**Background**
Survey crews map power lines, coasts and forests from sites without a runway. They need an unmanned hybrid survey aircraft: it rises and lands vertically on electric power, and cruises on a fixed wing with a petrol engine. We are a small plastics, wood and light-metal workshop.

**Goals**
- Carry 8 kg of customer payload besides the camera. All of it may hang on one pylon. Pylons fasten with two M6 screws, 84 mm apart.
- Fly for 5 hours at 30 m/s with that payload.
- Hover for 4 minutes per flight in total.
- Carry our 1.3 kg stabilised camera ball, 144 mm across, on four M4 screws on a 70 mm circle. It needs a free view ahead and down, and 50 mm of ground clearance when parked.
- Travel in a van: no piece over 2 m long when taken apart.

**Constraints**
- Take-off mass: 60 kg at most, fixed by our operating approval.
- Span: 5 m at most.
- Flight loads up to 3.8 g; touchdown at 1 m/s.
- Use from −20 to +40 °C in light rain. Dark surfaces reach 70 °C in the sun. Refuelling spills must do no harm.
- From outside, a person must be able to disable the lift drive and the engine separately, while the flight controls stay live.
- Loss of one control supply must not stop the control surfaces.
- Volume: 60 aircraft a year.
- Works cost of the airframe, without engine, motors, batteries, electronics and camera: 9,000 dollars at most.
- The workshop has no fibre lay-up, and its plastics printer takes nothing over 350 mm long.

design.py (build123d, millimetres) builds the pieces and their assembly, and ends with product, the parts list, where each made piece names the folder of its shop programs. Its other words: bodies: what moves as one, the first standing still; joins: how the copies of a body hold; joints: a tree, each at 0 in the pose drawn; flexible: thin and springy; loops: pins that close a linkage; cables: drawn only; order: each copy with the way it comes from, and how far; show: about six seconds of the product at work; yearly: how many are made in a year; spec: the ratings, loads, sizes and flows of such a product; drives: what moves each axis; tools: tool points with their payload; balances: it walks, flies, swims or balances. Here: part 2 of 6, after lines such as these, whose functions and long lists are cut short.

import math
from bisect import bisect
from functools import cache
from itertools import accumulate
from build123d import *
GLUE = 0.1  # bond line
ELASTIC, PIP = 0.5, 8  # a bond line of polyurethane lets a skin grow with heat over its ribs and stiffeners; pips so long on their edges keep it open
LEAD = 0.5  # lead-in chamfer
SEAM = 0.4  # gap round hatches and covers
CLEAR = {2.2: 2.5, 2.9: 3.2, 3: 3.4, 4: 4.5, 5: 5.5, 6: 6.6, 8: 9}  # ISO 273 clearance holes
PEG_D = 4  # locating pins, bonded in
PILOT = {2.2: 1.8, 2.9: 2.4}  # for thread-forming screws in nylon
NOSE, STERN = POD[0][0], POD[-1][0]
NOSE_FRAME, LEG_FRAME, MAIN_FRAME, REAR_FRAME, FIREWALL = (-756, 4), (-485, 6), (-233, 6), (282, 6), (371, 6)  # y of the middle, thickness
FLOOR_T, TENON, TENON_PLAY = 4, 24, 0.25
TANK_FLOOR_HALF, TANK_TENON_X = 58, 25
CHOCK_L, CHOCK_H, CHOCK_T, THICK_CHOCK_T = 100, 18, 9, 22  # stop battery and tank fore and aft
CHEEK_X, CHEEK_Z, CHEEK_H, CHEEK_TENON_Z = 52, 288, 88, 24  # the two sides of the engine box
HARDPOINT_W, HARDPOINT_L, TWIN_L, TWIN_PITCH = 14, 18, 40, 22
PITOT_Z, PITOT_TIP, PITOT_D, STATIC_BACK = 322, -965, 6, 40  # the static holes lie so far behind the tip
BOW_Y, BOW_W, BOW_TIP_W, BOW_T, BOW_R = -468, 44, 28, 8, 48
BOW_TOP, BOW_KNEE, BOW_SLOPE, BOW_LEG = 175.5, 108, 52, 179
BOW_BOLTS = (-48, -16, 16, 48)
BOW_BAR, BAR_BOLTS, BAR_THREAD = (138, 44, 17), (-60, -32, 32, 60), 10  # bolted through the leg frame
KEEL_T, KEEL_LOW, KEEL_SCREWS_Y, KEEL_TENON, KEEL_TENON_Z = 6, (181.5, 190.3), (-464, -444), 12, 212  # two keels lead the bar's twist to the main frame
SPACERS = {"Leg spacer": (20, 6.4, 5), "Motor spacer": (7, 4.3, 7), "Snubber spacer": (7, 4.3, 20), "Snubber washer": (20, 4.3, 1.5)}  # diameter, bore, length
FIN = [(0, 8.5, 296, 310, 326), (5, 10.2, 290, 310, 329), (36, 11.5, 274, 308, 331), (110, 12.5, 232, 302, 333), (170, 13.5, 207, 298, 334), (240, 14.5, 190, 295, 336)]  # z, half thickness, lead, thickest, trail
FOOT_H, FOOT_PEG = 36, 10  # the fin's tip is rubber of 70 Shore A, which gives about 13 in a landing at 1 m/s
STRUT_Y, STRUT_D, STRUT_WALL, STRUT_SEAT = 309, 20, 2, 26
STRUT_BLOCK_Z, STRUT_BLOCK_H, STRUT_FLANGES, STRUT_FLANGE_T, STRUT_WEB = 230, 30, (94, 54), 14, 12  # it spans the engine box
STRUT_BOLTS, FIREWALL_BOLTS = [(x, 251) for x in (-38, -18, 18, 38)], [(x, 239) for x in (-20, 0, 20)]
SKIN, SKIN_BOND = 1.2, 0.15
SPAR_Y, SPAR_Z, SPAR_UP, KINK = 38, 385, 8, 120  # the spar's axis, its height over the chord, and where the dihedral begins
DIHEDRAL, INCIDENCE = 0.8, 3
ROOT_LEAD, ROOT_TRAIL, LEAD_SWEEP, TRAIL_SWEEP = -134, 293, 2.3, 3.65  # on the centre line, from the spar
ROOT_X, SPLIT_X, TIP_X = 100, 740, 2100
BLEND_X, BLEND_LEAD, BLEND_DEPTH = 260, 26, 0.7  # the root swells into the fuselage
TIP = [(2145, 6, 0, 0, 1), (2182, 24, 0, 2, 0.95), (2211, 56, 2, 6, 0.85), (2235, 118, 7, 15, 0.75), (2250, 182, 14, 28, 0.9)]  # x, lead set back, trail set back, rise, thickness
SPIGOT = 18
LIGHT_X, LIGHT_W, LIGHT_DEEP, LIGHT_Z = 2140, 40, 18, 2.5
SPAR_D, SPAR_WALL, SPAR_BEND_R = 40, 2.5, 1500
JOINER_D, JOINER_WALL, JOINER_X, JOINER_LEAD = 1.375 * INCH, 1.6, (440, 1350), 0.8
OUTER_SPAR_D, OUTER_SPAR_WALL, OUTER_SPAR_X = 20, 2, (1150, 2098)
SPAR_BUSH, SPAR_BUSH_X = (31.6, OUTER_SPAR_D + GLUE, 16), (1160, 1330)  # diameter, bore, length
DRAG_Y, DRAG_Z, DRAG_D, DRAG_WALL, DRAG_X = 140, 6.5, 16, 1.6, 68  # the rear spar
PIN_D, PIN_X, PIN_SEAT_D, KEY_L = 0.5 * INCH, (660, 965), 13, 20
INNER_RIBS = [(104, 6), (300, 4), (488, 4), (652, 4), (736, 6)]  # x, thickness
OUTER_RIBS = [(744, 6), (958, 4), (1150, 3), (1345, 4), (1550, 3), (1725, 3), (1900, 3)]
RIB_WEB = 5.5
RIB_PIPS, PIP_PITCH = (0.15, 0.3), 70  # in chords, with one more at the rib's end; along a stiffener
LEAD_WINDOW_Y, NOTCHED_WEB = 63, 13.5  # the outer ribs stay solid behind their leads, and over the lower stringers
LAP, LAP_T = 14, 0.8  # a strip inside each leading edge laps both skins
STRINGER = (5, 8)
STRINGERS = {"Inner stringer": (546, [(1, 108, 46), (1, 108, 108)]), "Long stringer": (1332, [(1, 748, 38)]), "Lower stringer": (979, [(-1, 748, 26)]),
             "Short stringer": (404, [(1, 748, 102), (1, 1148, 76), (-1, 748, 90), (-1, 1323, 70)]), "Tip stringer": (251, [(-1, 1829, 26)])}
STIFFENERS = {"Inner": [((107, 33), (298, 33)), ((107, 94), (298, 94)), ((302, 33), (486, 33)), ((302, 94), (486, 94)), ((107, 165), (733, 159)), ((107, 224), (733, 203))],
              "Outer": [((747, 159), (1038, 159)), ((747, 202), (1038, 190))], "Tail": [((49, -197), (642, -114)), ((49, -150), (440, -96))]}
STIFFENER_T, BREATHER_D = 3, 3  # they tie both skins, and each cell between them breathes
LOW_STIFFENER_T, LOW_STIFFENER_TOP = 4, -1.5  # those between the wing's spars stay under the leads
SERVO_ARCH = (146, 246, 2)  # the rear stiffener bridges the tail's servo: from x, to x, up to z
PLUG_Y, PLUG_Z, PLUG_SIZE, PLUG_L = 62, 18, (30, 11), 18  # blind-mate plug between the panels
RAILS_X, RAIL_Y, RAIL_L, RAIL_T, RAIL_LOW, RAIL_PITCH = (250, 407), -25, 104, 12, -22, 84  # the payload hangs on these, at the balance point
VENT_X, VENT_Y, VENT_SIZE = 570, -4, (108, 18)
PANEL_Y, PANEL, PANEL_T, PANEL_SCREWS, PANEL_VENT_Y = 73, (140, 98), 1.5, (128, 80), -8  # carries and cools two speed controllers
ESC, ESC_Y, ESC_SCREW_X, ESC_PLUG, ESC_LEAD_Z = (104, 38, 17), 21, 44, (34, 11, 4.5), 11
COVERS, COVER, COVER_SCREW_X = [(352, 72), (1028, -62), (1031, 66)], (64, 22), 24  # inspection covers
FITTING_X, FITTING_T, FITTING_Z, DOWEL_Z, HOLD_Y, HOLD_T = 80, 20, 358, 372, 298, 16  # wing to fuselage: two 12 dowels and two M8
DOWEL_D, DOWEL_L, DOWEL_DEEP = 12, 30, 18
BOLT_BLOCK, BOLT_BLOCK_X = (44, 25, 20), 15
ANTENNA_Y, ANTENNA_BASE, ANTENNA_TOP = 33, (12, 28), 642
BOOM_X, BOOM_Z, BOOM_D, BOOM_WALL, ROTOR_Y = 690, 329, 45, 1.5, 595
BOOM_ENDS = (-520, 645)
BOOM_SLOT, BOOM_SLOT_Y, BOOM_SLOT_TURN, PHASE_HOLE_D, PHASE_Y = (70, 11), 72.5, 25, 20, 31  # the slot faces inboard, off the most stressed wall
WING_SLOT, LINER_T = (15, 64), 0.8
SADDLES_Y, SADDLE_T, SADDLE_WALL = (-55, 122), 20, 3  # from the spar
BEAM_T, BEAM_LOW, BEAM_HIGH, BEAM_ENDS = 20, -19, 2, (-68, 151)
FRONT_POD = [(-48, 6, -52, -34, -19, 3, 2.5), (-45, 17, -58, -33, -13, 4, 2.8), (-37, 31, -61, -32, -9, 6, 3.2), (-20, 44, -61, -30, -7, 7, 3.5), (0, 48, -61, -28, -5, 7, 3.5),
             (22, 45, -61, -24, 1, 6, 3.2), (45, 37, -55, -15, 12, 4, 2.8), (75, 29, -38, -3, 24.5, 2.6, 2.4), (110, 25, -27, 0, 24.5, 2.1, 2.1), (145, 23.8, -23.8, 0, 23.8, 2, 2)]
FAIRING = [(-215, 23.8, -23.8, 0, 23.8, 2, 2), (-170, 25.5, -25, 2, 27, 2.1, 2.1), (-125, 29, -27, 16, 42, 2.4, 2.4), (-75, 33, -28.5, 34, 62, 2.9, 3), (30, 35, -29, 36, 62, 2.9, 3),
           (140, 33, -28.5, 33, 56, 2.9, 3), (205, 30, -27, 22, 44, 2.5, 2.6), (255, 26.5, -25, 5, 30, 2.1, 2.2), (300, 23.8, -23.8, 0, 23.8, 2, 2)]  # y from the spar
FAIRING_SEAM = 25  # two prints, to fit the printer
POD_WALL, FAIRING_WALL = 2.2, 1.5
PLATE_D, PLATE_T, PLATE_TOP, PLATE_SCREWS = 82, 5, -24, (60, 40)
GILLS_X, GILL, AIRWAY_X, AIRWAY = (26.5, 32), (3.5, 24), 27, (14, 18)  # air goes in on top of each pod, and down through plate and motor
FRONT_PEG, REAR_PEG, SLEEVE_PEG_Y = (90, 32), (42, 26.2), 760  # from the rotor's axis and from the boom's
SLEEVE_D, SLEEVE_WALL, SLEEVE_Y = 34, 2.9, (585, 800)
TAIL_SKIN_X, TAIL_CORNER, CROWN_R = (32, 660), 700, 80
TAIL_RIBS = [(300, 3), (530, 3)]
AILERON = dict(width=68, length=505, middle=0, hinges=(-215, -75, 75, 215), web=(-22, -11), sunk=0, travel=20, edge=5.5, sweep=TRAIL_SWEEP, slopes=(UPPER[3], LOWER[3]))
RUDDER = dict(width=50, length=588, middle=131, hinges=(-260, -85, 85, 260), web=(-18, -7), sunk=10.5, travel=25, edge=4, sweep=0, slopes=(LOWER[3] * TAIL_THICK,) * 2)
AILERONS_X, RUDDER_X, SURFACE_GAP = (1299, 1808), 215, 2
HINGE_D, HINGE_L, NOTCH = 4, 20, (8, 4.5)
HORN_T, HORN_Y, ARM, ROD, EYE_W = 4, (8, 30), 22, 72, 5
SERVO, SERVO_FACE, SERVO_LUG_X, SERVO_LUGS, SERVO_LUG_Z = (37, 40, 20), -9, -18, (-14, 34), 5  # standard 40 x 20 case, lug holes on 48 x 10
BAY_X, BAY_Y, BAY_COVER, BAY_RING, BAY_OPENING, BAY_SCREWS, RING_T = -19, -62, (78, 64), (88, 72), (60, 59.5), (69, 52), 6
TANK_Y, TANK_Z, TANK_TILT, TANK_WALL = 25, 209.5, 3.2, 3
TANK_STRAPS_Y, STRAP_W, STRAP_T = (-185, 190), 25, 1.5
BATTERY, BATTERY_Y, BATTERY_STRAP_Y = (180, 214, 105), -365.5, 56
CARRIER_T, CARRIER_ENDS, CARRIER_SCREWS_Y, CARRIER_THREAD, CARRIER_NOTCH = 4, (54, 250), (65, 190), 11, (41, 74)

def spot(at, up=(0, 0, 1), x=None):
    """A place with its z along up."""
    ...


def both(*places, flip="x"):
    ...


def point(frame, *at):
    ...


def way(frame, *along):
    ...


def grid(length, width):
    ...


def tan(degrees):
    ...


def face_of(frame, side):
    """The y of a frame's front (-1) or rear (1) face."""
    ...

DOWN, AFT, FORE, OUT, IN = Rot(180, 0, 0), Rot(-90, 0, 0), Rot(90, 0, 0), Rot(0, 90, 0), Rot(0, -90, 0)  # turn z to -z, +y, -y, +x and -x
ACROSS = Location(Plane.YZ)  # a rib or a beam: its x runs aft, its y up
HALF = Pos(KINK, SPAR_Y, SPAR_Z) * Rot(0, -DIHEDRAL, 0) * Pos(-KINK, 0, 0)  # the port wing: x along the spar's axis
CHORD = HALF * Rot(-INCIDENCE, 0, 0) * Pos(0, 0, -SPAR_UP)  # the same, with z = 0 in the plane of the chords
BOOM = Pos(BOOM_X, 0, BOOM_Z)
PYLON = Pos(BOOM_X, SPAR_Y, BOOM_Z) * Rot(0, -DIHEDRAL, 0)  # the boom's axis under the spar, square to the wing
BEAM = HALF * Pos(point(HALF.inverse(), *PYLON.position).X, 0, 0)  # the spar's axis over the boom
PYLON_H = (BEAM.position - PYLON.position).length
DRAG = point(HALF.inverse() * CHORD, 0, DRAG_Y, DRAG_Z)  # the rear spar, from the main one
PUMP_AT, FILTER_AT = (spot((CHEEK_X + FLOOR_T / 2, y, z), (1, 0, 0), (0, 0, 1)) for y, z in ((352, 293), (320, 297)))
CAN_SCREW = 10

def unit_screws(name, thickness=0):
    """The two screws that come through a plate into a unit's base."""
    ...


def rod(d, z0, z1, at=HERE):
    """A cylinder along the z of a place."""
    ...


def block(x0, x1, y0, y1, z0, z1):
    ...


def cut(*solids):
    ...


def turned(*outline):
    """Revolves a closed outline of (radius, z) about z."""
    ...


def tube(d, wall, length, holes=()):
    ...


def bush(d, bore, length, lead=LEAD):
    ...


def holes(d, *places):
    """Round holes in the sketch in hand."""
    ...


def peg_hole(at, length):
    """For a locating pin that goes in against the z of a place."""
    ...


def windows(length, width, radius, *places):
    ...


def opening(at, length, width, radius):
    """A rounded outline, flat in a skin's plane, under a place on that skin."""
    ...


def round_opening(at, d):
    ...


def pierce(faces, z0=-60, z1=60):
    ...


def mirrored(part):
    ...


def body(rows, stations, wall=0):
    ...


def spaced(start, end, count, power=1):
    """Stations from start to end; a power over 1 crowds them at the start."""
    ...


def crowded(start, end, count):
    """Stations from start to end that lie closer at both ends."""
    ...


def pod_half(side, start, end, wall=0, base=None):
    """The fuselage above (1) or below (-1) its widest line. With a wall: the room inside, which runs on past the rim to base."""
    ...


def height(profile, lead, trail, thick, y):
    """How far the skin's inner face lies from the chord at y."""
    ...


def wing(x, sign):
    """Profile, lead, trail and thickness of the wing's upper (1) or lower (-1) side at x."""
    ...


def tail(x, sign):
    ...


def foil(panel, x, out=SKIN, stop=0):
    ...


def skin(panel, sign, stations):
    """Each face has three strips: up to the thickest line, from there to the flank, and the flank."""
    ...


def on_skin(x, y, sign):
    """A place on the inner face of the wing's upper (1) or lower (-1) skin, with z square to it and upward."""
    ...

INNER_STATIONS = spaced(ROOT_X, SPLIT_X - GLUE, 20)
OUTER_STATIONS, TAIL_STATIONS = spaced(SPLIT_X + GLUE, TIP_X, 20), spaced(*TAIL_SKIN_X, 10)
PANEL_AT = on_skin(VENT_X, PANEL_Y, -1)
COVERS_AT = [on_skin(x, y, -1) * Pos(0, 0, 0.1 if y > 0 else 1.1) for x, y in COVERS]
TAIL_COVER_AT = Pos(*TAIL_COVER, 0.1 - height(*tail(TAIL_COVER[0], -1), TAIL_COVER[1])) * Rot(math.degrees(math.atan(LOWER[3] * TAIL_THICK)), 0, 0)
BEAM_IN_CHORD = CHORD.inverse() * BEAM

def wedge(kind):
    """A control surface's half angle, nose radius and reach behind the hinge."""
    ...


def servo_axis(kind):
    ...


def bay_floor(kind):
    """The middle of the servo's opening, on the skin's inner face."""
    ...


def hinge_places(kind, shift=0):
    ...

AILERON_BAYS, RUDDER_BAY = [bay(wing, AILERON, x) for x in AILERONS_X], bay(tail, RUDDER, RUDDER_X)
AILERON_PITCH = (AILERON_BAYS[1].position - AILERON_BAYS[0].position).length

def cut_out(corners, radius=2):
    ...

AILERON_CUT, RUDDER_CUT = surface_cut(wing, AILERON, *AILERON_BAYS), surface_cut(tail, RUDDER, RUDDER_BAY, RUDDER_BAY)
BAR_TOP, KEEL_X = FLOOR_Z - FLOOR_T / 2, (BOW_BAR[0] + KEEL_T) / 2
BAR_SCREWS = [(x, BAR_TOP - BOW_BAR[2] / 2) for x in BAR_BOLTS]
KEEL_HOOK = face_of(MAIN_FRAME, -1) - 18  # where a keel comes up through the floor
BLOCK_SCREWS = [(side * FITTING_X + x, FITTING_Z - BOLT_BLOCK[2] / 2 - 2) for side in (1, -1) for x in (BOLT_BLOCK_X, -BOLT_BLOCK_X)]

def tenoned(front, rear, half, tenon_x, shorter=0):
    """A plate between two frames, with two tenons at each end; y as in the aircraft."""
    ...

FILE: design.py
@cache
def make_tank_floor():
    with BuildPart() as floor:
        with BuildSketch():
            tenoned(MAIN_FRAME, REAR_FRAME, TANK_FLOOR_HALF, TANK_TENON_X, -0.15)
            windows(60, 150, 25, (0, TANK_Y + 25))
        extrude(amount=FLOOR_T / 2, both=True)
    return floor.part


@cache
def make_chock(thickness):
    with BuildPart() as chock:
        Box(CHOCK_L, CHOCK_H, thickness, align=(Align.CENTER, Align.CENTER, Align.MIN))
    return chock.part


CHEEK_AT = spot((CHEEK_X, 0, CHEEK_Z), (1, 0, 0), (0, 0, -1))
CAN_SCREWS = [at * Pos(side * CAN_SCREW, 0, -FLOOR_T) * DOWN for at in (PUMP_AT, FILTER_AT) for side in (1, -1)]


@cache
def make_engine_cheek():
    """Either side of the engine box: it has the holes for pump and filter, and those for the engine controller."""
    with BuildPart() as cheek:
        with BuildSketch():
            tenoned(REAR_FRAME, FIREWALL, CHEEK_H / 2, CHEEK_TENON_Z)
            holes(CLEAR[3], *((CHEEK_Z - at.position.Z, at.position.Y) for at in CAN_SCREWS + unit_screws("Engine controller")))
        extrude(amount=FLOOR_T / 2, both=True)
    return cheek.part


def hardpoint(length, places):
    with BuildPart() as part:
        Box(HARDPOINT_W, length, HARDPOINT_W, align=(Align.CENTER, Align.CENTER, Align.MAX))
        with Locations(*places):
            Hole(2)  # M4
    return part.part


@cache
def make_hardpoint():
    return hardpoint(HARDPOINT_L, [(0, 0)])


@cache
def make_twin_hardpoint():
    return hardpoint(TWIN_L, [(0, TWIN_PITCH / 2), (0, -TWIN_PITCH / 2)])


# The outsides of turned pieces: radius and z, from the small end
DOWEL_BUSH = [(9 - LEAD, 13), (9, 13 - LEAD), (9, 3.9), (12, 3.9)]
PITOT_SOCKET = [(5 - LEAD, 14), (5, 14 - LEAD), (5, 10), (8, 10)]


@cache
def make_dowel_bush():
    """Takes one of the wing's 12 dowels."""
    bore, length = (DOWEL_D + GLUE) / 2, DOWEL_BUSH[0][1]
    return turned(*DOWEL_BUSH, (DOWEL_BUSH[-1][0], 0), (bore + LEAD, 0), (bore, LEAD), (bore, length - LEAD), (bore + LEAD, length))


BLOCK_BOLT_AT = Pos(0, HOLD_Y - face_of(REAR_FRAME, 1))
BLOCK_SCREWS_AT = [Pos(x - FITTING_X, 0, z - FITTING_Z) * FORE for x, z in BLOCK_SCREWS[:2]]


@cache
def make_wing_bolt_block():
    length, depth, high = BOLT_BLOCK
    with BuildPart() as part:
        add(block(-length / 2, length / 2, 0, depth, -high, 0))
        cut(rod(8, -high, 0, BLOCK_BOLT_AT), *(rod(5, -depth, 0, at) for at in BLOCK_SCREWS_AT))  # M8 and M5
    return part.part


@cache
def make_pitot_socket():
    """M6 through: the probe is screwed in from the front, and the nipple for its two hoses from the back."""
    return turned(*PITOT_SOCKET, (PITOT_SOCKET[-1][0], 0), (PITOT_D / 2, 0), (PITOT_D / 2, PITOT_SOCKET[0][1]))


# ---------------------------------------------------------------- legs

BOW_TANGENT = (BOW_R + BOW_T) * tan(BOW_SLOPE / 2)
LEG_END = Pos(BOW_KNEE, BOW_Y, BOW_TOP) * Rot(0, BOW_SLOPE, 0) * Pos(BOW_TANGENT + BOW_LEG, 0, -BOW_T / 2)  # x runs on down the leg


@cache
def make_leg_bow():
    with BuildPart() as bow:
        with BuildSketch(Plane.XZ):
            with BuildLine():
                faces = []
                for depth in (0, BOW_T):
                    end, knee = point(LEG_END, 0, 0, BOW_T / 2 - depth), BOW_KNEE - depth * tan(BOW_SLOPE / 2)
                    faces.append(FilletPolyline((-end.X, end.Z - BOW_TOP), (-knee, -depth), (knee, -depth), (end.X, end.Z - BOW_TOP), radius=BOW_R + BOW_T - depth))
                Line(faces[0] @ 0, faces[1] @ 0)
                Line(faces[0] @ 1, faces[1] @ 1)
            make_face()
        extrude(amount=BOW_W / 2, both=True)
        for at in both(Pos(0, -BOW_Y, -BOW_TOP) * LEG_END, flip="y"):
            with BuildSketch(Plane(at)):
                for side in (1, -1):
                    Polygon(*[(-BOW_LEG, side * BOW_W / 2), (0, side * BOW_TIP_W / 2), (0, side * BOW_W / 2)][::side], align=None)
            extrude(amount=BOW_T, both=True, mode=Mode.SUBTRACT)
        cut(*(rod(CLEAR[6], -BOW_T, 0, Pos(x, 0)) for x in BOW_BOLTS))
    return bow.part


@cache
def make_front_foot():
    """A nylon shoe on the end of the leg, with its sole flat on the floor."""
    end = Pos(-LEG_END.position.X, -BOW_Y) * LEG_END
    with BuildPart() as foot:
        with BuildSketch(Plane.XZ):
            with BuildLine():
                top = [point(end, -11, 0, side * (BOW_T / 2 + 2.5)) for side in (1, -1)]
                FilletPolyline((-10, 0), (13, 0), (13, 6), *((p.X, p.Z) for p in top), radius=1.5, close=True)
            make_face()
        extrude(amount=BOW_TIP_W / 2 + 3.5, both=True)
        with BuildSketch(Plane(end)):
            flare = (BOW_W - BOW_TIP_W) / 2 / BOW_LEG
            Polygon(*((x, side * (BOW_TIP_W / 2 + 0.2 - flare * x)) for x, side in ((-20, -1), (GLUE, -1), (GLUE, 1), (-20, 1))), align=None)
        extrude(amount=BOW_T / 2 + 0.2, both=True, mode=Mode.SUBTRACT)
    return foot.part


BAR_AT = Pos(0, BOW_Y, BAR_TOP)
BAR_SCREWS_AT = [Pos(x, face_of(LEG_FRAME, 1), z) * FORE for x, z in BAR_SCREWS]
KEEL_SCREWS_AT = both(*(Pos(BOW_BAR[0] / 2, y, BAR_SCREWS[0][1]) * OUT for y in KEEL_SCREWS_Y))


@cache
def make_bow_bar():
    length, depth, high = BOW_BAR
    with BuildPart() as bar:
        with Locations((0, face_of(LEG_FRAME, 1) - BOW_Y)):
            Box(length, depth, high, align=(Align.CENTER, Align.MIN, Align.MAX))
        with Locations(*((x, 0) for x in BOW_BOLTS)):
            Hole(3)  # M6
        cut(*(rod(6, -BAR_THREAD, 0, BAR_AT.inverse() * at) for at in BAR_SCREWS_AT), *(rod(5, -BAR_THREAD - 1, 0, BAR_AT.inverse() * at) for at in KEEL_SCREWS_AT))  # M6 and M5
    return bar.part


@cache
def make_keel():
    """Runs under the battery floor, and comes up through its rear edge to a tenon; x aft and y up."""
    front, rear, top = face_of(LEG_FRAME, 1) + GLUE, face_of(MAIN_FRAME, -1) - GLUE, BAR_TOP - GLUE
    low, high, end = KEEL_TENON_Z - KEEL_TENON / 2, KEEL_TENON_Z + KEEL_TENON / 2, face_of(MAIN_FRAME, 1) - LEAD
    with BuildPart() as keel:
        with BuildSketch():
            Polygon((front, KEEL_LOW[0]), (front + BOW_BAR[1], KEEL_LOW[0]), (rear, KEEL_LOW[1]), (rear, low), (end, low), (end, high), (KEEL_HOOK + 6, high), (KEEL_HOOK, top), (front, top), align=None)
            holes(CLEAR[5], *((y, BAR_SCREWS[0][1]) for y in KEEL_SCREWS_Y))
            windows(STRAP_W + 6, 2 * STRAP_T + 1, 1.5, *((BATTERY_Y + side * BATTERY_STRAP_Y, BAR_TOP) for side in (1, -1)))  # the battery's straps pass here
        extrude(amount=KEEL_T / 2, both=True)
    return keel.part


FIN_ROWS = [(z, half, -trail, -thickest, -lead, 2.2, 1.8) for z, half, lead, thickest, trail in FIN]
STRUT_LOW = FOOT_H + GLUE


@cache
def make_fin():
    with BuildPart() as fin:
        add(FORE * body(FIN_ROWS, spaced(STRUT_LOW, FIN[-1][0], 8)))
        cut(FORE * body(FIN_ROWS, spaced(STRUT_LOW + FOOT_PEG, FIN[-1][0] + 1, 7), 1.6) - block(-20, 20, STRUT_Y - STRUT_D / 2 - 1.6, STRUT_Y + STRUT_D / 2 + 1.6, 0, 260))
        cut(Pos(0, 0, -GLUE) * pod_half(-1, NOSE, STERN))
        cut(rod(STRUT_D + 3 * GLUE, 0, 260, Pos(0, STRUT_Y)))
    return fin.part


@cache
def make_fin_strut():
    return tube(STRUT_D, STRUT_WALL, round(STRUT_BLOCK_Z + STRUT_SEAT - STRUT_LOW, 1))


@cache
def make_fin_foot():
    """The rear leg's spring. It is bonded under the fin, and by its peg in the strut."""
    peg = STRUT_D / 2 - STRUT_WALL - GLUE
    with BuildPart() as foot:
        add(FORE * body(FIN_ROWS, spaced(0, FOOT_H, 6)))
        with Locations((0, STRUT_Y, FOOT_H)):
            Cone(peg, peg - 0.2, FOOT_PEG, align=(Align.CENTER, Align.CENTER, Align.MIN))
    return foot.part


STRUT_BLOCK_AT, STRUT_BLOCK_L = Pos(0, face_of(REAR_FRAME, 1), STRUT_BLOCK_Z), face_of(FIREWALL, -1) - face_of(REAR_FRAME, 1)
STRUT_SEAT_AT = Pos(0, STRUT_Y - face_of(REAR_FRAME, 1)) * DOWN
STRUT_TAPS = [*((6, Pos(x, 0, z - STRUT_BLOCK_Z) * FORE) for x, z in STRUT_BOLTS), *((5, Pos(x, STRUT_BLOCK_L, z - STRUT_BLOCK_Z) * AFT) for x, z in FIREWALL_BOLTS)]


@cache
def make_strut_block():
    """A web between two flanges, which are bolted and bonded to rear frame and firewall; the strut stands on the drill's cone in its boss."""
    with BuildPart() as part:
        with BuildSketch() as outline:
            Rectangle(STRUT_WEB, STRUT_BLOCK_L, align=(Align.CENTER, Align.MIN))
            for width, y in zip(STRUT_FLANGES, (0, STRUT_BLOCK_L - STRUT_FLANGE_T)):
                with Locations((0, y)):
                    Rectangle(width, STRUT_FLANGE_T, align=(Align.CENTER, Align.MIN))
            with Locations((0, STRUT_SEAT_AT.position.Y)):
                Circle(STRUT_D / 2 + 5)
            fillet(outline.vertices().filter_by(lambda v: 1 < abs(v.X) < STRUT_D and 1 < v.Y < STRUT_BLOCK_L - 1), 5.5)
        extrude(amount=STRUT_BLOCK_H)
        r = (STRUT_D + GLUE) / 2
        cut(STRUT_SEAT_AT * turned((0, 0), (r, 0), (r, -STRUT_SEAT), (0, -STRUT_SEAT - r / tan(59))), rod(STRUT_D - 2 * STRUT_WALL, -STRUT_BLOCK_H, 0, STRUT_SEAT_AT))
        cut(*(rod(d, -BAR_THREAD, 0, at) for d, at in STRUT_TAPS))  # M6 and M5
    return part.part


# ---------------------------------------------------------------- wing

def beam_opening(y, z, d):
    return round_opening(BEAM_IN_CHORD * Pos(0, y, z), d)


def inner_lower_openings():
    saddles = [opening(BEAM_IN_CHORD * Pos(0, y, BEAM_LOW - 3), BEAM_T + 5, SADDLE_T + 3, 2.5) for y in SADDLES_Y]
    rails = [opening(Pos(x, RAIL_Y), RAIL_T + 2 * LEAD, RAIL_L + 2 * LEAD, 1.7) for x in RAILS_X]
    leads = opening(BEAM_IN_CHORD * Pos(-20.5, BOOM_SLOT_Y, BEAM_LOW), *WING_SLOT, 5)
    covers = [opening(PANEL_AT, PANEL[0] + 2 * SEAM, PANEL[1] + 2 * SEAM, 6), opening(COVERS_AT[0], COVER[0] + 2 * SEAM, COVER[1] + 2 * SEAM, 5)]
    return [*saddles, *rails, leads, *covers, opening(Pos(VENT_X, VENT_Y), *VENT_SIZE, 4)]


# Over the boom's bolts and the outer panel's lock screw, each with its rubber plug
BOLT_HOLES = {"Round plug": (BEAM_IN_CHORD * Pos(0, SADDLES_Y[0], 20), (16, 16, 8)), "Oblong plug": (BEAM_IN_CHORD * Pos(0, (SADDLES_Y[1] + DRAG.Y) / 2 - 1.5, 8), (15, 33, 7))}


def inner_upper_openings(antenna):
    return [opening(at, *size) for at, size in BOLT_HOLES.values()] + [beam_opening(ANTENNA_Y, 26, ANTENNA_BASE[0] + 1)] * antenna


def bay_opening(at, kind):
    return opening(at * bay_floor(kind), BAY_COVER[0] + 2 * SEAM, BAY_COVER[1] + 2 * SEAM, 5)


def outer_lower_openings():
    return [*(bay_opening(at, AILERON) for at in AILERON_BAYS), *(opening(at, COVER[0] + 2 * SEAM, COVER[1] + 2 * SEAM, 5) for at in COVERS_AT[1:])]


def tail_lower_openings():
    return [bay_opening(RUDDER_BAY, RUDDER), opening(TAIL_COVER_AT, COVER[0] + 2 * SEAM, COVER[1] + 2 * SEAM, 5)]


def trimmed(panel, sign, stations, openings):
    with BuildPart() as part:
        add(skin(panel, sign, stations))
        if sign > 0:
            cut(block(0, 2300, -400, 400, -1, SKIN_BOND))
        pierce(openings)
    return part.part


@cache
def make_port_inner_upper_skin():
    return trimmed(wing, 1, INNER_STATIONS, inner_upper_openings(True))


@cache
def make_starboard_inner_upper_skin():
    return mirrored(trimmed(wing, 1, INNER_STATIONS, inner_upper_openings(False)))


@cache
def make_port_inner_lower_skin():
    return trimmed(wing, -1, INNER_STATIONS, inner_lower_openings())


@cache
def make_port_outer_upper_skin():
    return trimmed(wing, 1, OUTER_STATIONS, [cut_out(AILERON_CUT)])


@cache
def make_port_outer_lower_skin():
    return trimmed(wing, -1, OUTER_STATIONS, [cut_out(AILERON_CUT), *outer_lower_openings()])


def make_starboard_inner_lower_skin():
    return mirrored(make_port_inner_lower_skin())


def make_starboard_outer_upper_skin():
    return mirrored(make_port_outer_upper_skin())


def make_starboard_outer_lower_skin():
    return mirrored(make_port_outer_lower_skin())


# The strips inside the leading edges: panel, from x, to x
LAPS = {"inner": (wing, INNER_RIBS[0][0] + 5, INNER_RIBS[-1][0] - 5), "outer": (wing, OUTER_RIBS[0][0] + 5, TIP_X - SPIGOT - 3), "tail": (tail, TAIL_SKIN_X[0] + SPIGOT + 2, TAIL_SKIN_X[1] - SPIGOT - 2)}


def lead_line(panel, x):
    """A place on the straight leading edge, with x along it and z ahead."""
    far = [Vector(at, panel(at, 1)[1]) for at in (BLEND_X, 2 * BLEND_X)]
    along = (far[1] - far[0]) / BLEND_X
    return spot(far[0] + along * (x - BLEND_X), (along.Y, -1, 0), along)


def nose_room(kind, out, beyond, back):
    """The room in a leading edge, as far back as the lap and so much more, and so far beyond its ends."""
    panel, start, end = LAPS[kind]
    room = Solid.make_loft([foil(panel, x, out, 40) for x in spaced(start - 16, end + 16, 20 if kind == "inner" else 2)])
    return (lead_line(panel, start).inverse() * room) & block(-beyond, end - start + beyond, -60, 60, -LAP - back, 60)


@cache
def lap_strip(kind):
    with BuildPart() as part:
        add(nose_room(kind, -2 * GLUE, 0, 0))
        cut(nose_room(kind, -2 * GLUE - LAP_T, 5, 5))
    return part.part


def make_port_inner_lap():
    return lap_strip("inner")


def make_port_outer_lap():
    return lap_strip("outer")


def make_tail_lap():
    return lap_strip("tail")


def make_starboard_inner_lap():
    return mirrored(lap_strip("inner"))


def make_starboard_outer_lap():
    return mirrored(lap_strip("outer"))


def lap_notch(panel, x, thickness):
    """A rib's nose stops behind the strip."""
    with Locations((point(lead_line(panel, x + thickness / 2), 0, 0, -LAP).Y + 1, 0)):
        Rectangle(100, 100, align=(Align.MAX, Align.CENTER), mode=Mode.SUBTRACT)


@cache
def stringer_at(length, sign, start, y):
    """The middle of a stringer's face at its inner end, with x along it and z toward the skin; it lies a bond line from that where it comes closest."""
    ends, middle = [on_skin(x, y, sign).position for x in (start, start + length)], on_skin(start + length / 2, y, sign)
    along = ends[1] - ends[0]
    at = spot(ends[0], along.cross(way(middle, 0, sign, 0)), along)
    edges = [point(at, x, side * STRINGER[0] / 2, 0) for x in spaced(0, length, 12) for side in (1, -1)]
    return at * Pos(0, 0, round(min(height(*wing(p.X, sign), p.Y) - sign * p.Z for p in edges) - GLUE, 2))


@cache
def make_stringer(name):
    with BuildPart() as stringer:
        Box(STRINGERS[name][0], *STRINGER, align=(Align.MIN, Align.CENTER, Align.MAX))
    return stringer.part


def stringer_seats(x):
    """Where the stringers' backs cross the rib at x."""
    seats = [stringer_at(length, sign, start, y) * Pos(x - start, 0, -STRINGER[1]) for length, rows in STRINGERS.values() for sign, start, y in rows if start < x < start + length]
    return [Pos(at.position.Y, at.position.Z) * Rot(0, 0, math.degrees(math.atan2(way(at, 0, 1, 0).Z, way(at, 0, 1, 0).Y))) for at in seats]


def with_pips(outline, places):
    """An outline that keeps an elastic bond line from the skins, but for a pip at each x. outline: the face, for a gap."""
    with BuildSketch() as bands:
        with Locations(*((x, 0) for x in places)):
            Rectangle(PIP, 120)
    with BuildSketch() as sketch:
        add(outline(GLUE / 2) & bands.sketch)
        add(outline(ELASTIC))
    return sketch.sketch


PANELS = {"Inner": (wing, INNER_RIBS), "Outer": (wing, OUTER_RIBS), "Tail": (tail, TAIL_RIBS)}


def stiffener_at(start, end):
    """A stiffener's inner end, on the chord: x along it and y up."""
    along = Vector(end) - Vector(start)
    return spot(start, (along.Y, -along.X, 0), along)


def under_leads(start):
    """Whether a stiffener lies between the wing's spars."""
    return 0 < start[1] < DRAG_Y


def crossing(panel, start, end, x):
    """Half way between the skins, on a stiffener at x."""
    y = start[1] + (x - start[0]) * (end[1] - start[1]) / (end[0] - start[0])
    return Vector(x, y, (height(*panel(x, 1), y) - height(*panel(x, -1), y)) / 2)


def half_lap(at, start, end, thickness, crossed, sign):
    """A slot from above (1) or below (-1) in the sketch in hand, where a rib and a stiffener cross. thickness: this plate's; crossed: the other's."""
    slant = abs(end[1] - start[1]) / (end[0] - start[0])
    with Locations(Pos(at) * Pos(0, sign * (25 - GLUE))):
        Rectangle(crossed * math.hypot(1, slant) + thickness * slant + TENON_PLAY, 50, mode=Mode.SUBTRACT)


def stiffener_slots(kind, x, thickness):
    """A rib is halved from above for each stiffener that crosses it."""
    for start, end in STIFFENERS[kind]:
        if start[0] < x < end[0]:
            at = crossing(PANELS[kind][0], start, end, x)
            half_lap((at.Y, at.Z), start, end, thickness, STIFFENER_T, 1)


@cache
def make_stiffener(kind, number):
    """Its edges follow the skins; it is halved from below over the ribs that it crosses."""
    (panel, ribs), (start, end) = PANELS[kind], STIFFENERS[kind][number - 1]
    at, crossed = stiffener_at(start, end), [rib for rib in ribs if start[0] < rib[0] < end[0]]
    local = lambda x: point(at.inverse(), *crossing(panel, start, end, x))
    length, half = local(end[0]).X, (LOW_STIFFENER_T if under_leads(start) else STIFFENER_T) / 2
    stations = spaced(GLUE, length - GLUE, 20)

    def edge(sign, gap):
        faces = [[point(at, x, 0, side * half) for side in (1, -1)] for x in stations]
        return [(x, sign * (min(height(*panel(p.X, sign), p.Y) for p in pair) - gap)) for x, pair in zip(stations, faces)]

    def outline(gap):
        with BuildSketch() as sketch:
            with BuildLine():
                lower = Spline(*edge(-1, gap))
                upper = Line((stations[0], LOW_STIFFENER_TOP), (stations[-1], LOW_STIFFENER_TOP)) if under_leads(start) else Spline(*edge(1, gap))
                Line(lower @ 0, upper @ 0)
                Line(lower @ 1, upper @ 1)
            make_face()
        return sketch.sketch

    with BuildPart() as stiffener:
        with BuildSketch():
            add(with_pips(outline, spaced(PIP, length - PIP, math.ceil(length / PIP_PITCH))))
            for x, thickness in crossed:
                half_lap(local(x), start, end, STIFFENER_T, thickness, -1)
            if not under_leads(start):
                holes(BREATHER_D, *(local(x - 20) for x in (*(x for x, _ in crossed), end[0])))
            if (kind, number) == ("Tail", 2):
                first, last = (local(x).X for x in SERVO_ARCH[:2])
                windows(last - first, 30, 4, ((first + last) / 2, SERVO_ARCH[2] - 15))
        extrude(amount=half, both=True)
    return stiffener.part

def rib_outline(panel, x, thickness, stop):
    """The skins' inside at the rib's smaller face; x aft and y up."""
    at = x + thickness / 2
    _, lead, trail, _ = panel(at, 1)
    pips = [*(lead + share * (trail - lead) for share in RIB_PIPS), trail - stop - PIP]
    return with_pips(lambda gap: Face(ACROSS.inverse() * Pos(-at, 0, 0) * foil(panel, at, -gap, stop)), pips)


def lightening(panel, x, start, end, lower_web=RIB_WEB):
    """A window between two places along the chord, that leaves a web to each skin."""
    stations = spaced(start, end, 2)
    upper, lower = ([(y, sign * (height(*panel(x, sign), y) - web_)) for y in stations] for sign, web_ in ((1, RIB_WEB), (-1, lower_web)))
    with BuildSketch() as sketch:
        with BuildLine():
            Spline(*upper)
            Line(upper[-1], lower[-1])
            Line(lower[-1], lower[0])
            Line(lower[0], upper[0])
        make_face()
        fillet(sketch.vertices(), min(5, *((a[1] - b[1]) / 2.6 for a, b in zip(upper, lower))))
    return sketch.sketch


KEY_X = OUTER_RIBS[1][0]  # a cross pin lies flush in this rib, and sets the drag pin's depth and roll


def wing_rib(x, thickness):
    _, lead, trail, _ = wing(x + thickness / 2, 1)
    spar = SPAR_D if x < SPLIT_X else JOINER_D if x < JOINER_X[1] else OUTER_SPAR_D
    hinged = x > AILERON_CUT[1][0]
    stop = (wedge(AILERON)[2] - AILERON["web"][0]) / math.cos(math.radians(TRAIL_SWEEP)) + 1.1 if hinged else 18
    at_joint = abs(x - SPLIT_X) < 10
    rooms = [lightening(wing, x, lead + max(0.07 * (trail - lead), LAP + 7), -spar / 2 - 7)]
    if not at_joint:
        rooms.append(lightening(wing, x, spar / 2 + 6, DRAG_Y - 15) if x < SPLIT_X else lightening(wing, x, spar / 2 + 6, LEAD_WINDOW_Y, NOTCHED_WEB))
    with BuildPart() as rib:
        with BuildSketch():
            add(rib_outline(wing, x, thickness, stop))
            add(rooms, mode=Mode.SUBTRACT)
            for at in stringer_seats(x):
                with Locations(at * Pos(0, 1)):
                    RectangleRounded(STRINGER[0] + 8, 10, 2)
                with Locations(at * Pos(0, -2 * GLUE)):
                    Rectangle(STRINGER[0] + 4 * GLUE, 2 * STRINGER[1], align=(Align.CENTER, Align.MIN), mode=Mode.SUBTRACT)
            stiffener_slots("Inner" if x < SPLIT_X else "Outer", x, thickness)
            if x > KINK and not at_joint:
                lap_notch(wing, x, thickness)
            if x == KEY_X:
                with Locations((DRAG_Y, DRAG_Z)):
                    Rectangle(KEY_L + 4 * GLUE, PEG_D + 2 * GLUE, rotation=INCIDENCE, mode=Mode.SUBTRACT)
            holes(spar + (0.6 if x < KINK else 2 * GLUE), (0, SPAR_UP))
            if x < PIN_X[1]:
                holes((DRAG_D if x < SPLIT_X else PIN_D) + 2 * GLUE, (DRAG_Y, DRAG_Z))
            if at_joint:
                windows(PLUG_SIZE[0] + 2 * GLUE, PLUG_SIZE[1] + 2 * GLUE, 2, (PLUG_Y, PLUG_Z))
        extrude(amount=thickness / 2, both=True)
    return rib.part


@cache
def make_inner_rib(number):
    return wing_rib(*INNER_RIBS[number - 1])


@cache
def make_outer_rib(number):
    return wing_rib(*OUTER_RIBS[number - 1])


SPAR_END = SPLIT_X - 1
SPAR_ENDS_AT = both(Pos(0, -SPAR_Y, -SPAR_Z) * HALF * Pos(SPAR_END, 0) * OUT)
SPAR_SEAT_D, SPAR_SEAT_L = 35.1, SPLIT_X - JOINER_X[0] + 4  # reamed for the joiners


def seat(d, depth):
    """A reamed bore under z = 0, with a lead-in."""
    return turned((0, -depth), (d / 2, -depth), (d / 2, -LEAD), (d / 2 + LEAD + 0.2, 0.2), (0, 0.2))


@cache
def make_main_spar():
    """One tube from boom to boom, with a slight bend at each side of the fuselage; the joiners slide into its ends."""
    end = SPAR_ENDS_AT[0].position
    with BuildPart() as spar:
        with BuildLine() as path:
            FilletPolyline((-end.X, 0, end.Z), (-KINK, 0, 0), (KINK, 0, 0), end, radius=SPAR_BEND_R)
        with BuildSketch(Plane(end, z_dir=way(HALF, 1, 0, 0))):
            Circle(SPAR_D / 2)
            Circle(SPAR_D / 2 - SPAR_WALL, mode=Mode.SUBTRACT)
        sweep(path=path.line)
        cut(*(at * seat(SPAR_SEAT_D, SPAR_SEAT_L) for at in SPAR_ENDS_AT))
    return spar.part


LOCK_X = point(HALF.inverse(), *BEAM.position).X
ALONG_SPAR = Rot(0, 90, 0)  # a tube's z runs outboard, its -x up


PIN_SEAT_L = SPLIT_X - PIN_X[0] + 4  # reamed for the drag pin


@cache
def make_rear_spar():
    length = SPAR_END - DRAG_X
    return tube(DRAG_D, DRAG_WALL, length, [rod(CLEAR[5], 0, DRAG_D, Pos(0, 0, LOCK_X - DRAG_X) * IN), Pos(0, 0, length) * seat(PIN_SEAT_D, PIN_SEAT_L)])


@cache
def make_joiner():
    with BuildPart() as joiner:
        add(tube(JOINER_D, JOINER_WALL, JOINER_X[1] - JOINER_X[0]))
        chamfer(joiner.edges().filter_by(GeomType.CIRCLE).group_by(SortBy.RADIUS)[-1], JOINER_LEAD)
    return joiner.part


@cache
def make_outer_spar():
    return tube(OUTER_SPAR_D, OUTER_SPAR_WALL, OUTER_SPAR_X[1] - OUTER_SPAR_X[0])


@cache
def make_spar_bush():
    return bush(*SPAR_BUSH)


KEY_AT = Pos(0, KEY_L / 2, KEY_X - PIN_X[0]) * AFT


@cache
def make_drag_pin():
    """Slides into the rear spar; the lock screw in its M4 hole keeps the outer panel on."""
    with BuildPart() as pin:
        Cylinder(PIN_D / 2, PIN_X[1] - PIN_X[0], align=(Align.CENTER, Align.CENTER, Align.MIN))
        chamfer(pin.edges().filter_by(GeomType.CIRCLE), 1)
        cut(rod(4, -PIN_D, PIN_D, Pos(0, 0, LOCK_X - PIN_X[0]) * IN), peg_hole(KEY_AT, KEY_L))
    return pin.part


FITTING_NOSE = face_of(MAIN_FRAME, 1) + 4
FITTING_DRAG = point(HALF, FITTING_X, DRAG.Y, DRAG.Z)
LEADS_WINDOW, WINDOW_R = [(72, FITTING_Z + 5), (162, FITTING_Z + 5), (162, FITTING_Z + 27), (72, FITTING_Z + 27)], 4.2


@cache
def make_root_fitting():
    """Carries both spars, a dowel in its nose and a hold-down bolt in its tail; x aft and y up."""
    low, top, hold = FITTING_Z, FITTING_Z + 32, FITTING_Z + HOLD_T
    with BuildPart() as fitting:
        with BuildSketch():
            with BuildLine():
                FilletPolyline((FITTING_NOSE, low), (HOLD_Y + 13, low), (HOLD_Y + 13, hold), (262, hold), (200, top), (92, top), (SPAR_Y + 14, SPAR_Z + 26), (SPAR_Y - 14, SPAR_Z + 26),
                               (FITTING_NOSE + 30, DOWEL_Z + 13), (FITTING_NOSE, DOWEL_Z + 13), radius=4.5, close=True)
            make_face()
            for room in ([(-196, low + 5), (-104, low + 5), (-104, 391), (-196, 380)], [(-96, low + 5), (10, low + 5), (10, 404), (-96, 392)],
                         LEADS_WINDOW, [(204, low + 5), (250, low + 5), (250, 372.5), (204, 383)]):
                with BuildLine():
                    FilletPolyline(*room, radius=WINDOW_R, close=True)
                make_face(mode=Mode.SUBTRACT)
            holes(SPAR_D + 0.4, (SPAR_Y, SPAR_Z))
            holes(DRAG_D + 0.4, (FITTING_DRAG.Y, FITTING_DRAG.Z))
        extrude(amount=FITTING_T / 2, both=True)
        cut(rod(DOWEL_D + 0.03, 0, DOWEL_DEEP, Pos(FITTING_NOSE, DOWEL_Z) * OUT))
        cut(rod(CLEAR[8], low, hold, Pos(HOLD_Y, 0) * AFT))
        cut(*(rod(4, low, low + CARRIER_THREAD, Pos(y, 0) * AFT) for y in CARRIER_SCREWS_Y))  # M4
    return fitting.part


@cache
def make_window_liner():
    """Rubber in the root fitting's window for the 52 V leads, with a lip on its inboard face."""
    window = cut_out(LEADS_WINDOW, WINDOW_R).outer_wire()
    prism = lambda wider, z0, z1: Solid.extrude(Pos(0, 0, z0) * Face(window.offset_2d(wider)), (0, 0, z1 - z0))
    inner = -FITTING_T / 2 - GLUE
    with BuildPart() as part:
        add([prism(-GLUE, inner, FITTING_T / 2 + 1), prism(1.5, inner - 1, inner)])
        cut(prism(-GLUE - 1, -FITTING_T, FITTING_T))
    return part.part


@cache
def make_boom_beam():
    """Ties the boom's two saddles to both spars; x aft and y up."""
    with BuildPart() as beam:
        with BuildSketch() as outline:
            with Locations((sum(BEAM_ENDS) / 2, (BEAM_LOW + BEAM_HIGH) / 2)):
                RectangleRounded(BEAM_ENDS[1] - BEAM_ENDS[0], BEAM_HIGH - BEAM_LOW, 4.5)
            Circle(SPAR_D / 2 + 2.3)
            fillet(outline.vertices().filter_by_position(Axis.X, -25, 25).filter_by(lambda v: round(v.Y, 3) in (BEAM_LOW, BEAM_HIGH)), 5)
            windows(56, 11, 5, (78, (BEAM_LOW + BEAM_HIGH) / 2))
            holes(SPAR_D + 2 * GLUE, (0, 0))
            holes(DRAG_D + 2 * GLUE, (DRAG.Y, DRAG.Z))
        extrude(amount=BEAM_T / 2, both=True)
        cut(*(rod(CLEAR[8], BEAM_LOW, BEAM_HIGH, Pos(y, 0) * AFT) for y in SADDLES_Y))
        cut(rod(CLEAR[5], DRAG.Z, BEAM_HIGH, Pos(DRAG.Y, 0) * AFT), rod(6, BEAM_LOW, BEAM_HIGH, Pos(ANTENNA_Y, 0) * AFT))  # M6 for the antenna
    return beam.part


def tip_section(row, out, stop=0):
    x, back, on, rise, thick = row

    def panel(x, sign):
        profile, lead, trail, _ = wing(x, sign)
        return profile, lead + back, trail + on, thick

    return Pos(0, 0, rise) * foil(panel, x, out, stop)


TIP_ROWS = [(TIP_X + GLUE, 0, 0, 0, 1), *TIP]
LIGHT_AT = Pos(LIGHT_X, wing(LIGHT_X, 1)[1] + LIGHT_DEEP, LIGHT_Z)


@cache
def tip_outside():
    return Solid.make_loft([tip_section(row, SKIN) for row in TIP_ROWS])


def light_box(gap):
    return LIGHT_AT * block(-LIGHT_W / 2 - gap, LIGHT_W / 2 + gap, -40, gap, -30, 30)


@cache
def make_port_wing_tip():
    start = TIP_X - SPIGOT
    with BuildPart() as tip:
        add(tip_outside())
        add(Solid.make_loft([foil(wing, x, -0.15, 8) for x in (start, TIP_X + 1)], ruled=True))
        seat = [rod(OUTER_SPAR_D + 4, start - 2, TIP_X + 2, Pos(0, 0, SPAR_UP) * OUT), block(start - 2, TIP_X + 2, -1, 1, -40, 40), light_box(2)]
        rooms = [*(tip_section((x, 0, 0, 0, 1), -2, 24) for x in (start - 1, TIP_X + 4)), *(tip_section(row, -0.8, 22) for row in TIP[:3])]
        cut(Solid.make_loft(rooms, ruled=True) - seat)
        cut(rod(OUTER_SPAR_D + 3 * GLUE, start - 1, OUTER_SPAR_X[1] + 1, Pos(0, 0, SPAR_UP) * OUT), light_box(GLUE), rod(6.2, 0, 5, LIGHT_AT * AFT))
    return tip.part


@cache
def make_port_light_lens():
    with BuildPart() as lens:
        add(tip_outside() & light_box(0))
        cut(rod(5.1, 0, 9, LIGHT_AT * FORE))  # for a 5 mm LED
    return lens.part


def make_starboard_wing_tip():
    return mirrored(make_port_wing_tip())


def make_starboard_light_lens():
    return mirrored(make_port_light_lens())


RAIL_TAPS, RAIL_THREAD = [Pos(RAIL_Y + side * RAIL_PITCH / 2, RAIL_LOW) * FORE for side in (1, -1)], 9


@cache
def make_payload_rail():
    """Bonded on the main spar; its two pads stand out of the lower skin, each with an M6 for a pylon. x aft and y up."""
    front, rear, top = RAIL_Y - RAIL_L / 2, RAIL_Y + RAIL_L / 2, SPAR_UP + SPAR_D / 2 + 3
    with BuildPart() as rail:
        with BuildSketch():
            with BuildLine():
                FilletPolyline((front, RAIL_LOW), (rear, RAIL_LOW), (rear, 12), (12, top), (-12, top), (front, -7), radius=2, close=True)
            make_face()
            with BuildLine():
                FilletPolyline((-66, -9), (-24, -9), (-27, 14), radius=WINDOW_R, close=True)
            make_face(mode=Mode.SUBTRACT)
            holes(36, (RAIL_Y, RAIL_LOW - 13))
            holes(SPAR_D + 2 * GLUE, (0, SPAR_UP))
        extrude(amount=RAIL_T / 2, both=True)
        cut(*(rod(6, -RAIL_THREAD, 0, at) for at in RAIL_TAPS))
    return rail.part


@cache
def make_inspection_frame():
    with BuildPart() as frame:
        with BuildSketch():
            RectangleRounded(COVER[0] + 9, COVER[1] + 9, 7)
            windows(2 * COVER_SCREW_X - 10, COVER[1] - 6, 4, (0, 0))
            holes(PILOT[2.2], (COVER_SCREW_X, 0), (-COVER_SCREW_X, 0))
        extrude(amount=RING_T)
    return frame.part


@cache
def make_inspection_cover():
    with BuildPart() as cover:
        with BuildSketch():
            RectangleRounded(*COVER, 4.6)
            holes(CLEAR[2.2], (COVER_SCREW_X, 0), (-COVER_SCREW_X, 0))
        extrude(amount=SKIN / 2, both=True)
    return cover.part


@cache
def make_controller_frame():
    with BuildPart() as frame:
        with BuildSketch():
            RectangleRounded(PANEL[0] + 12, PANEL[1] + 10, 9)
            windows(ESC[0] + 12, PANEL[1] - 8, 4, (0, 0))
        extrude(amount=RING_T)
        with Locations(*grid(*PANEL_SCREWS)):
            Cylinder(4, 9, align=(Align.CENTER, Align.CENTER, Align.MIN))
            Hole(PILOT[2.9] / 2)
    return frame.part


ESC_SCREWS = grid(2 * ESC_SCREW_X, 2 * ESC_Y)


@cache
def make_controller_panel():
    with BuildPart() as panel:
        with BuildSketch():
            RectangleRounded(*PANEL, 5.6)
            windows(*VENT_SIZE, 4, (0, PANEL_VENT_Y))
            holes(CLEAR[2.9], *grid(*PANEL_SCREWS))
            holes(CLEAR[3], *ESC_SCREWS)
        extrude(amount=PANEL_T / 2, both=True)
    return panel.part


# ---------------------------------------------------------------- control surfaces

def flank_z(kind, y):
    """The outer face of the upper flank, from the hinge line."""
    half, radius, reach = wedge(kind)
    return SKIN - radius + (reach - y) * tan(2 * half) + SKIN / math.cos(math.radians(2 * half))


def surface_section(kind):
    half, radius, reach = wedge(kind)
    corner = lambda r, angle: (r * math.cos(math.radians(angle)), r * math.sin(math.radians(angle)))
    return [(0, -radius), (reach, -radius), (reach, flank_z(kind, reach)), corner(radius, 90 - 2 * half), corner(0.96 * radius, 150 - half), corner(0.96 * radius, 210 - half)]


def web_section(kind):
    half, radius, _ = wedge(kind)
    front, back = kind["web"]
    low, top = SKIN + GLUE - radius, lambda y: flank_z(kind, y) - (SKIN + GLUE) / math.cos(math.radians(2 * half))
    return [(front, low), (back, low), (back, top(back)), (front, top(front))]


def strip(section, start, end):
    with BuildPart() as part:
        with BuildSketch(Plane.YZ.offset(start)):
            Polygon(*section, align=None)
        extrude(amount=end - start, dir=(1, 0, 0))
    return part.part


def surface_slots(kind):
    """A notch for each hinge, and the horn's slot."""
    notches = [opening(Pos(at.position.X, NOTCH[1] - 10), NOTCH[0], 20, 2.1) for at in hinge_places(kind)]
    return [*notches, opening(Pos(0, sum(HORN_Y) / 2), HORN_T + 2 * GLUE, HORN_Y[1] - HORN_Y[0] + HORN_T + 0.4, 2.05)]


def control_surface(kind):
    with BuildPart() as surface:
        add(strip(surface_section(kind), kind["middle"] - kind["length"] / 2, kind["middle"] + kind["length"] / 2))
        pierce(surface_slots(kind))
        cut(*(rod(HINGE_D + GLUE, 0, HINGE_L + 1, at * AFT) for at in hinge_places(kind)))
    return surface.part


@cache
def make_aileron():
    return control_surface(AILERON)


@cache
def make_starboard_ruddervator():
    return control_surface(RUDDER)


def make_port_ruddervator():
    return mirrored(make_starboard_ruddervator())


def web(kind, length, hinges):
    with BuildPart() as part:
        add(strip(web_section(kind), -length / 2, length / 2))
        cut(*(rod(HINGE_D + GLUE, 0, 30, at * FORE) for at in hinges))
    return part.part


WING_WEB_L, TAIL_WEB_L = AILERON_PITCH + AILERON["length"] + 24, RUDDER["length"] + 2 * SURFACE_GAP
WING_WEB_HINGES = hinge_places(AILERON, -AILERON_PITCH / 2) + hinge_places(AILERON, AILERON_PITCH / 2)
TAIL_WEB_HINGES = hinge_places(RUDDER, -RUDDER["middle"])


@cache
def make_wing_web():
    return web(AILERON, WING_WEB_L, WING_WEB_HINGES)


@cache
def make_tail_web():
    return web(RUDDER, TAIL_WEB_L, TAIL_WEB_HINGES)


def horn(kind):
    """x aft and y up, from the hinge line."""
    low, (front, back) = -wedge(kind)[1], HORN_Y
    with BuildPart() as part:
        with BuildSketch():
            with BuildLine():
                Polyline((-3.6, -ARM + 2.7), (front, low - 1), (front, flank_z(kind, front) - 0.4), (back, flank_z(kind, back) - 0.4), (back, low - 1), (2.7, -ARM - 3.6))
                RadiusArc((2.7, -ARM - 3.6), (-3.6, -ARM + 2.7), 4.5)
            make_face()
            holes(3, (0, -ARM))  # M3
        extrude(amount=HORN_T / 2, both=True)
    return part.part


@cache
def make_aileron_horn():
    return horn(AILERON)


@cache
def make_tail_horn():
    return horn(RUDDER)


@cache
def make_servo_ring():
    with BuildPart() as part:
        with BuildSketch():
            RectangleRounded(*BAY_RING, 8)
            windows(*BAY_OPENING, 2, (0, 0))
            holes(PILOT[2.2], *grid(*BAY_SCREWS))
        extrude(amount=RING_T)
    return part.part


SERVO_SCREWS = [Pos(0, y, side * SERVO_LUG_Z) * OUT for y in SERVO_LUGS for side in (1, -1)]


def servo_hatch(kind):
    """The cover that carries the servo on two posts; in the thin tail it has a blister."""
    floor, axis = bay_floor(kind) * Pos(0, 0, 0.05), servo_axis(kind)
    low, (length, width) = axis.position.Z - SERVO[2] / 2, BAY_OPENING
    with BuildPart() as hatch:
        with BuildSketch(Plane(floor)):
            RectangleRounded(*BAY_COVER, 4.6)
            holes(CLEAR[2.2], *grid(*BAY_SCREWS))
        extrude(amount=-SKIN)
        if kind["sunk"]:
            with BuildSketch(Plane(floor * Pos(0, 0, -SKIN))):
                RectangleRounded(length + 2, width + 2, 5)
            extrude(amount=low - 1.6 - floor.position.Z + SKIN)
            fillet(hatch.edges().group_by(Axis.Z)[0], 4)
            cut(axis * block(SERVO_FACE - SERVO[0] - 1.5, 7, -18.3, 38.3, -SERVO[2] / 2 + 1.5, 20), axis * block(SERVO_FACE - SERVO[0] - 0.5, SERVO_FACE + 1, -10.5, 30.5, -SERVO[2] / 2, 0),
                axis * block(SERVO_LUG_X, SERVO_LUG_X + 3, -17.5, 37.5, -SERVO[2] / 2, 0))
        else:
            with BuildSketch(Plane(floor)):
                RectangleRounded(length - 0.8, width - 0.8, 2)
            extrude(amount=low - floor.position.Z)
        add([axis * block(SERVO_LUG_X - 10, SERVO_LUG_X, y0, y1, -SERVO[2] / 2 - 0.5, 9) for y0, y1 in ((-18.6, -10.3), (30.3, 38.6))])
        cut(*(rod(PILOT[2.9], SERVO_LUG_X - 10, SERVO_LUG_X, axis * at) for at in SERVO_SCREWS), axis * block(-3, 3, -12, 12, -25, 0))
        if kind["sunk"]:
            cut(*(rod(4.5, 0, 20, axis * Pos(0, y, -SERVO_LUG_Z - 0.5) * OUT) for y in SERVO_LUGS))  # for the driver
    return hatch.part


@cache
def make_port_servo_hatch():
    return servo_hatch(AILERON)


@cache
def make_starboard_tail_hatch():
    return servo_hatch(RUDDER)


def make_starboard_servo_hatch():
    return mirrored(make_port_servo_hatch())


def make_port_tail_hatch():
    return mirrored(make_starboard_tail_hatch())


# ---------------------------------------------------------------- booms

WIRE_HOLE_Y = ROTOR_Y - PHASE_Y


BOOM_ROLL = Rot(0, -BOOM_SLOT_TURN, 0)
# The pins that set the bonded parts along and about the boom, each at its outer end
SADDLE_PEG_AT = Pos(0, -BOOM_D / 2 - SADDLE_WALL) * FORE
FRONT_PEG_AT, REAR_PEG_AT = Pos(0, FRONT_PEG[0], -FRONT_PEG[1]) * DOWN, Pos(0, *REAR_PEG)
BOOM_PEGS = [*(BOOM.inverse() * PYLON * Pos(0, y) * FORE * SADDLE_PEG_AT for y in SADDLES_Y), Pos(0, -ROTOR_Y) * FRONT_PEG_AT, Pos(0, ROTOR_Y) * REAR_PEG_AT]
SLEEVE_PEG_AT = Pos(0, SLEEVE_PEG_Y, SLEEVE_D / 2)
MOTOR_HOLE_AT = Pos(0, WIRE_HOLE_Y, -BOOM_D / 2) * DOWN


def boom_slot():
    """The leads come down from the wing through this in one row"""
    return opening(Pos(0, SPAR_Y + BOOM_SLOT_Y), BOOM_SLOT[1], BOOM_SLOT[0], BOOM_SLOT[1] / 2 - 0.1)


@cache
def make_port_boom_tube():
    """Its z passes through the slot."""
    with BuildPart() as boom:
        with BuildSketch(Plane.XZ.offset(-BOOM_ENDS[1])):
            Circle(BOOM_D / 2)
            Circle(BOOM_D / 2 - BOOM_WALL, mode=Mode.SUBTRACT)
        extrude(amount=BOOM_ENDS[1] - BOOM_ENDS[0])
        pierce([boom_slot()], 0, BOOM_D)
        cut(rod(PHASE_HOLE_D, -BOOM_D / 2, 1, BOOM_ROLL.inverse() * MOTOR_HOLE_AT), *(peg_hole(BOOM_ROLL.inverse() * at, 14) for at in BOOM_PEGS))
    return boom.part


def make_starboard_boom_tube():
    return mirrored(make_port_boom_tube())


def liner(hole, side):
    """Rubber round the edge of a hole in the boom's top (1) or bottom (-1), with a lip on the outside."""
    prism = lambda wider: Solid.extrude(Face(hole.outer_wire().offset_2d(wider)), (0, 0, side * BOOM_D))
    barrel = lambda d: rod(d, -700, 700, AFT)
    with BuildPart() as part:
        add(prism(-GLUE) - barrel(BOOM_D - 2 * (BOOM_WALL + LINER_T)))
        add(prism(1.5) - barrel(BOOM_D + GLUE))
        add(barrel(BOOM_D + 2 * LINER_T), mode=Mode.INTERSECT)
        cut(prism(-GLUE - LINER_T))
    return part.part


@cache
def make_slot_liner():
    return liner(boom_slot(), 1)


@cache
def make_hole_liner():
    return liner(round_opening(Pos(0, WIRE_HOLE_Y), PHASE_HOLE_D), -1)


SADDLE_TOP = PYLON_H + BEAM_LOW


@cache
def make_boom_saddle():
    """Bonded on the boom, and drawn up to the wing's beam by one M8; x across and y up."""
    with BuildPart() as part:
        with BuildSketch() as outline:
            Circle(BOOM_D / 2 + SADDLE_WALL)
            Rectangle(BEAM_T + 2, SADDLE_TOP, align=(Align.CENTER, Align.MIN))
            fillet(outline.vertices().filter_by_position(Axis.Y, 10, SADDLE_TOP - 5), 8)
            holes(BOOM_D + 2 * GLUE, (0, 0))
        extrude(amount=SADDLE_T / 2, both=True)
        cut(rod(8, 0, SADDLE_TOP, AFT), peg_hole(SADDLE_PEG_AT, 6))
    return part.part


@cache
def fairing():
    """Blends the boom into the wing's underside."""
    section = Face(PYLON.inverse() * CHORD * foil(wing, LOCK_X - 36, SKIN + 0.5))
    above = Solid.extrude(Pos(-10, 0, 0) * section, (100, 0, 0)) + PYLON.inverse() * CHORD * block(LOCK_X - 45, LOCK_X + 45, -70, 200, 0, 60)
    with BuildPart() as part:
        add(body(FAIRING, crowded(FAIRING[0][0], FAIRING[-1][0], 28)))
        cut(body(FAIRING, crowded(-140, 192, 20), FAIRING_WALL))
        cut(above, rod(BOOM_D + 3 * GLUE, -250, 350, AFT))
    return max(part.solids(), key=lambda solid: solid.volume)


@cache
def make_front_fairing():
    return split(fairing(), Plane((0, FAIRING_SEAM - GLUE / 2, 0), z_dir=(0, -1, 0)))


@cache
def make_rear_fairing():
    return split(fairing(), Plane((0, FAIRING_SEAM + GLUE / 2, 0), z_dir=(0, 1, 0)))


POD_SEAT = PLATE_TOP + SPACERS["Motor spacer"][2]


def motor_pod(rows, stations, room, bores):
    """A hollow pod round the motor's well, with four bosses that the motor plate lies against; metal spacers in them bear the screws' pull."""
    bosses = [Pos(x, y) for x, y in grid(*PLATE_SCREWS)]
    with BuildPart() as pod:
        add(body(rows, stations))
        cut(body(rows, room, POD_WALL) - rod(PLATE_D + 13, -70, PLATE_TOP) - [rod(13, PLATE_TOP, 40, at) for at in bosses])
        cut(rod(PLATE_D + 0.8, -70, PLATE_TOP), *bores)
        cut(*(rod(SPACERS["Motor spacer"][0] + 2 * GLUE, PLATE_TOP, POD_SEAT, at) for at in bosses), *(rod(9.6, POD_SEAT, 40, at) for at in bosses))
        pierce([opening(Pos(side * x, 0), *GILL, 1.5) for x in GILLS_X for side in (1, -1)], PLATE_TOP + 1, 40)
    return pod.part


@cache
def make_front_pod():
    start, stations = BOOM_ENDS[0] + ROTOR_Y, spaced(FRONT_POD[0][0], FRONT_POD[-1][0], 24, 1.7)
    return motor_pod(FRONT_POD, stations, crowded(-44, start - 5, 24), [rod(BOOM_D + 3 * GLUE, start, 200, AFT), rod(BOOM_D - 9, 60, start, Pos(0, 0, -3) * AFT), peg_hole(FRONT_PEG_AT, 12)])
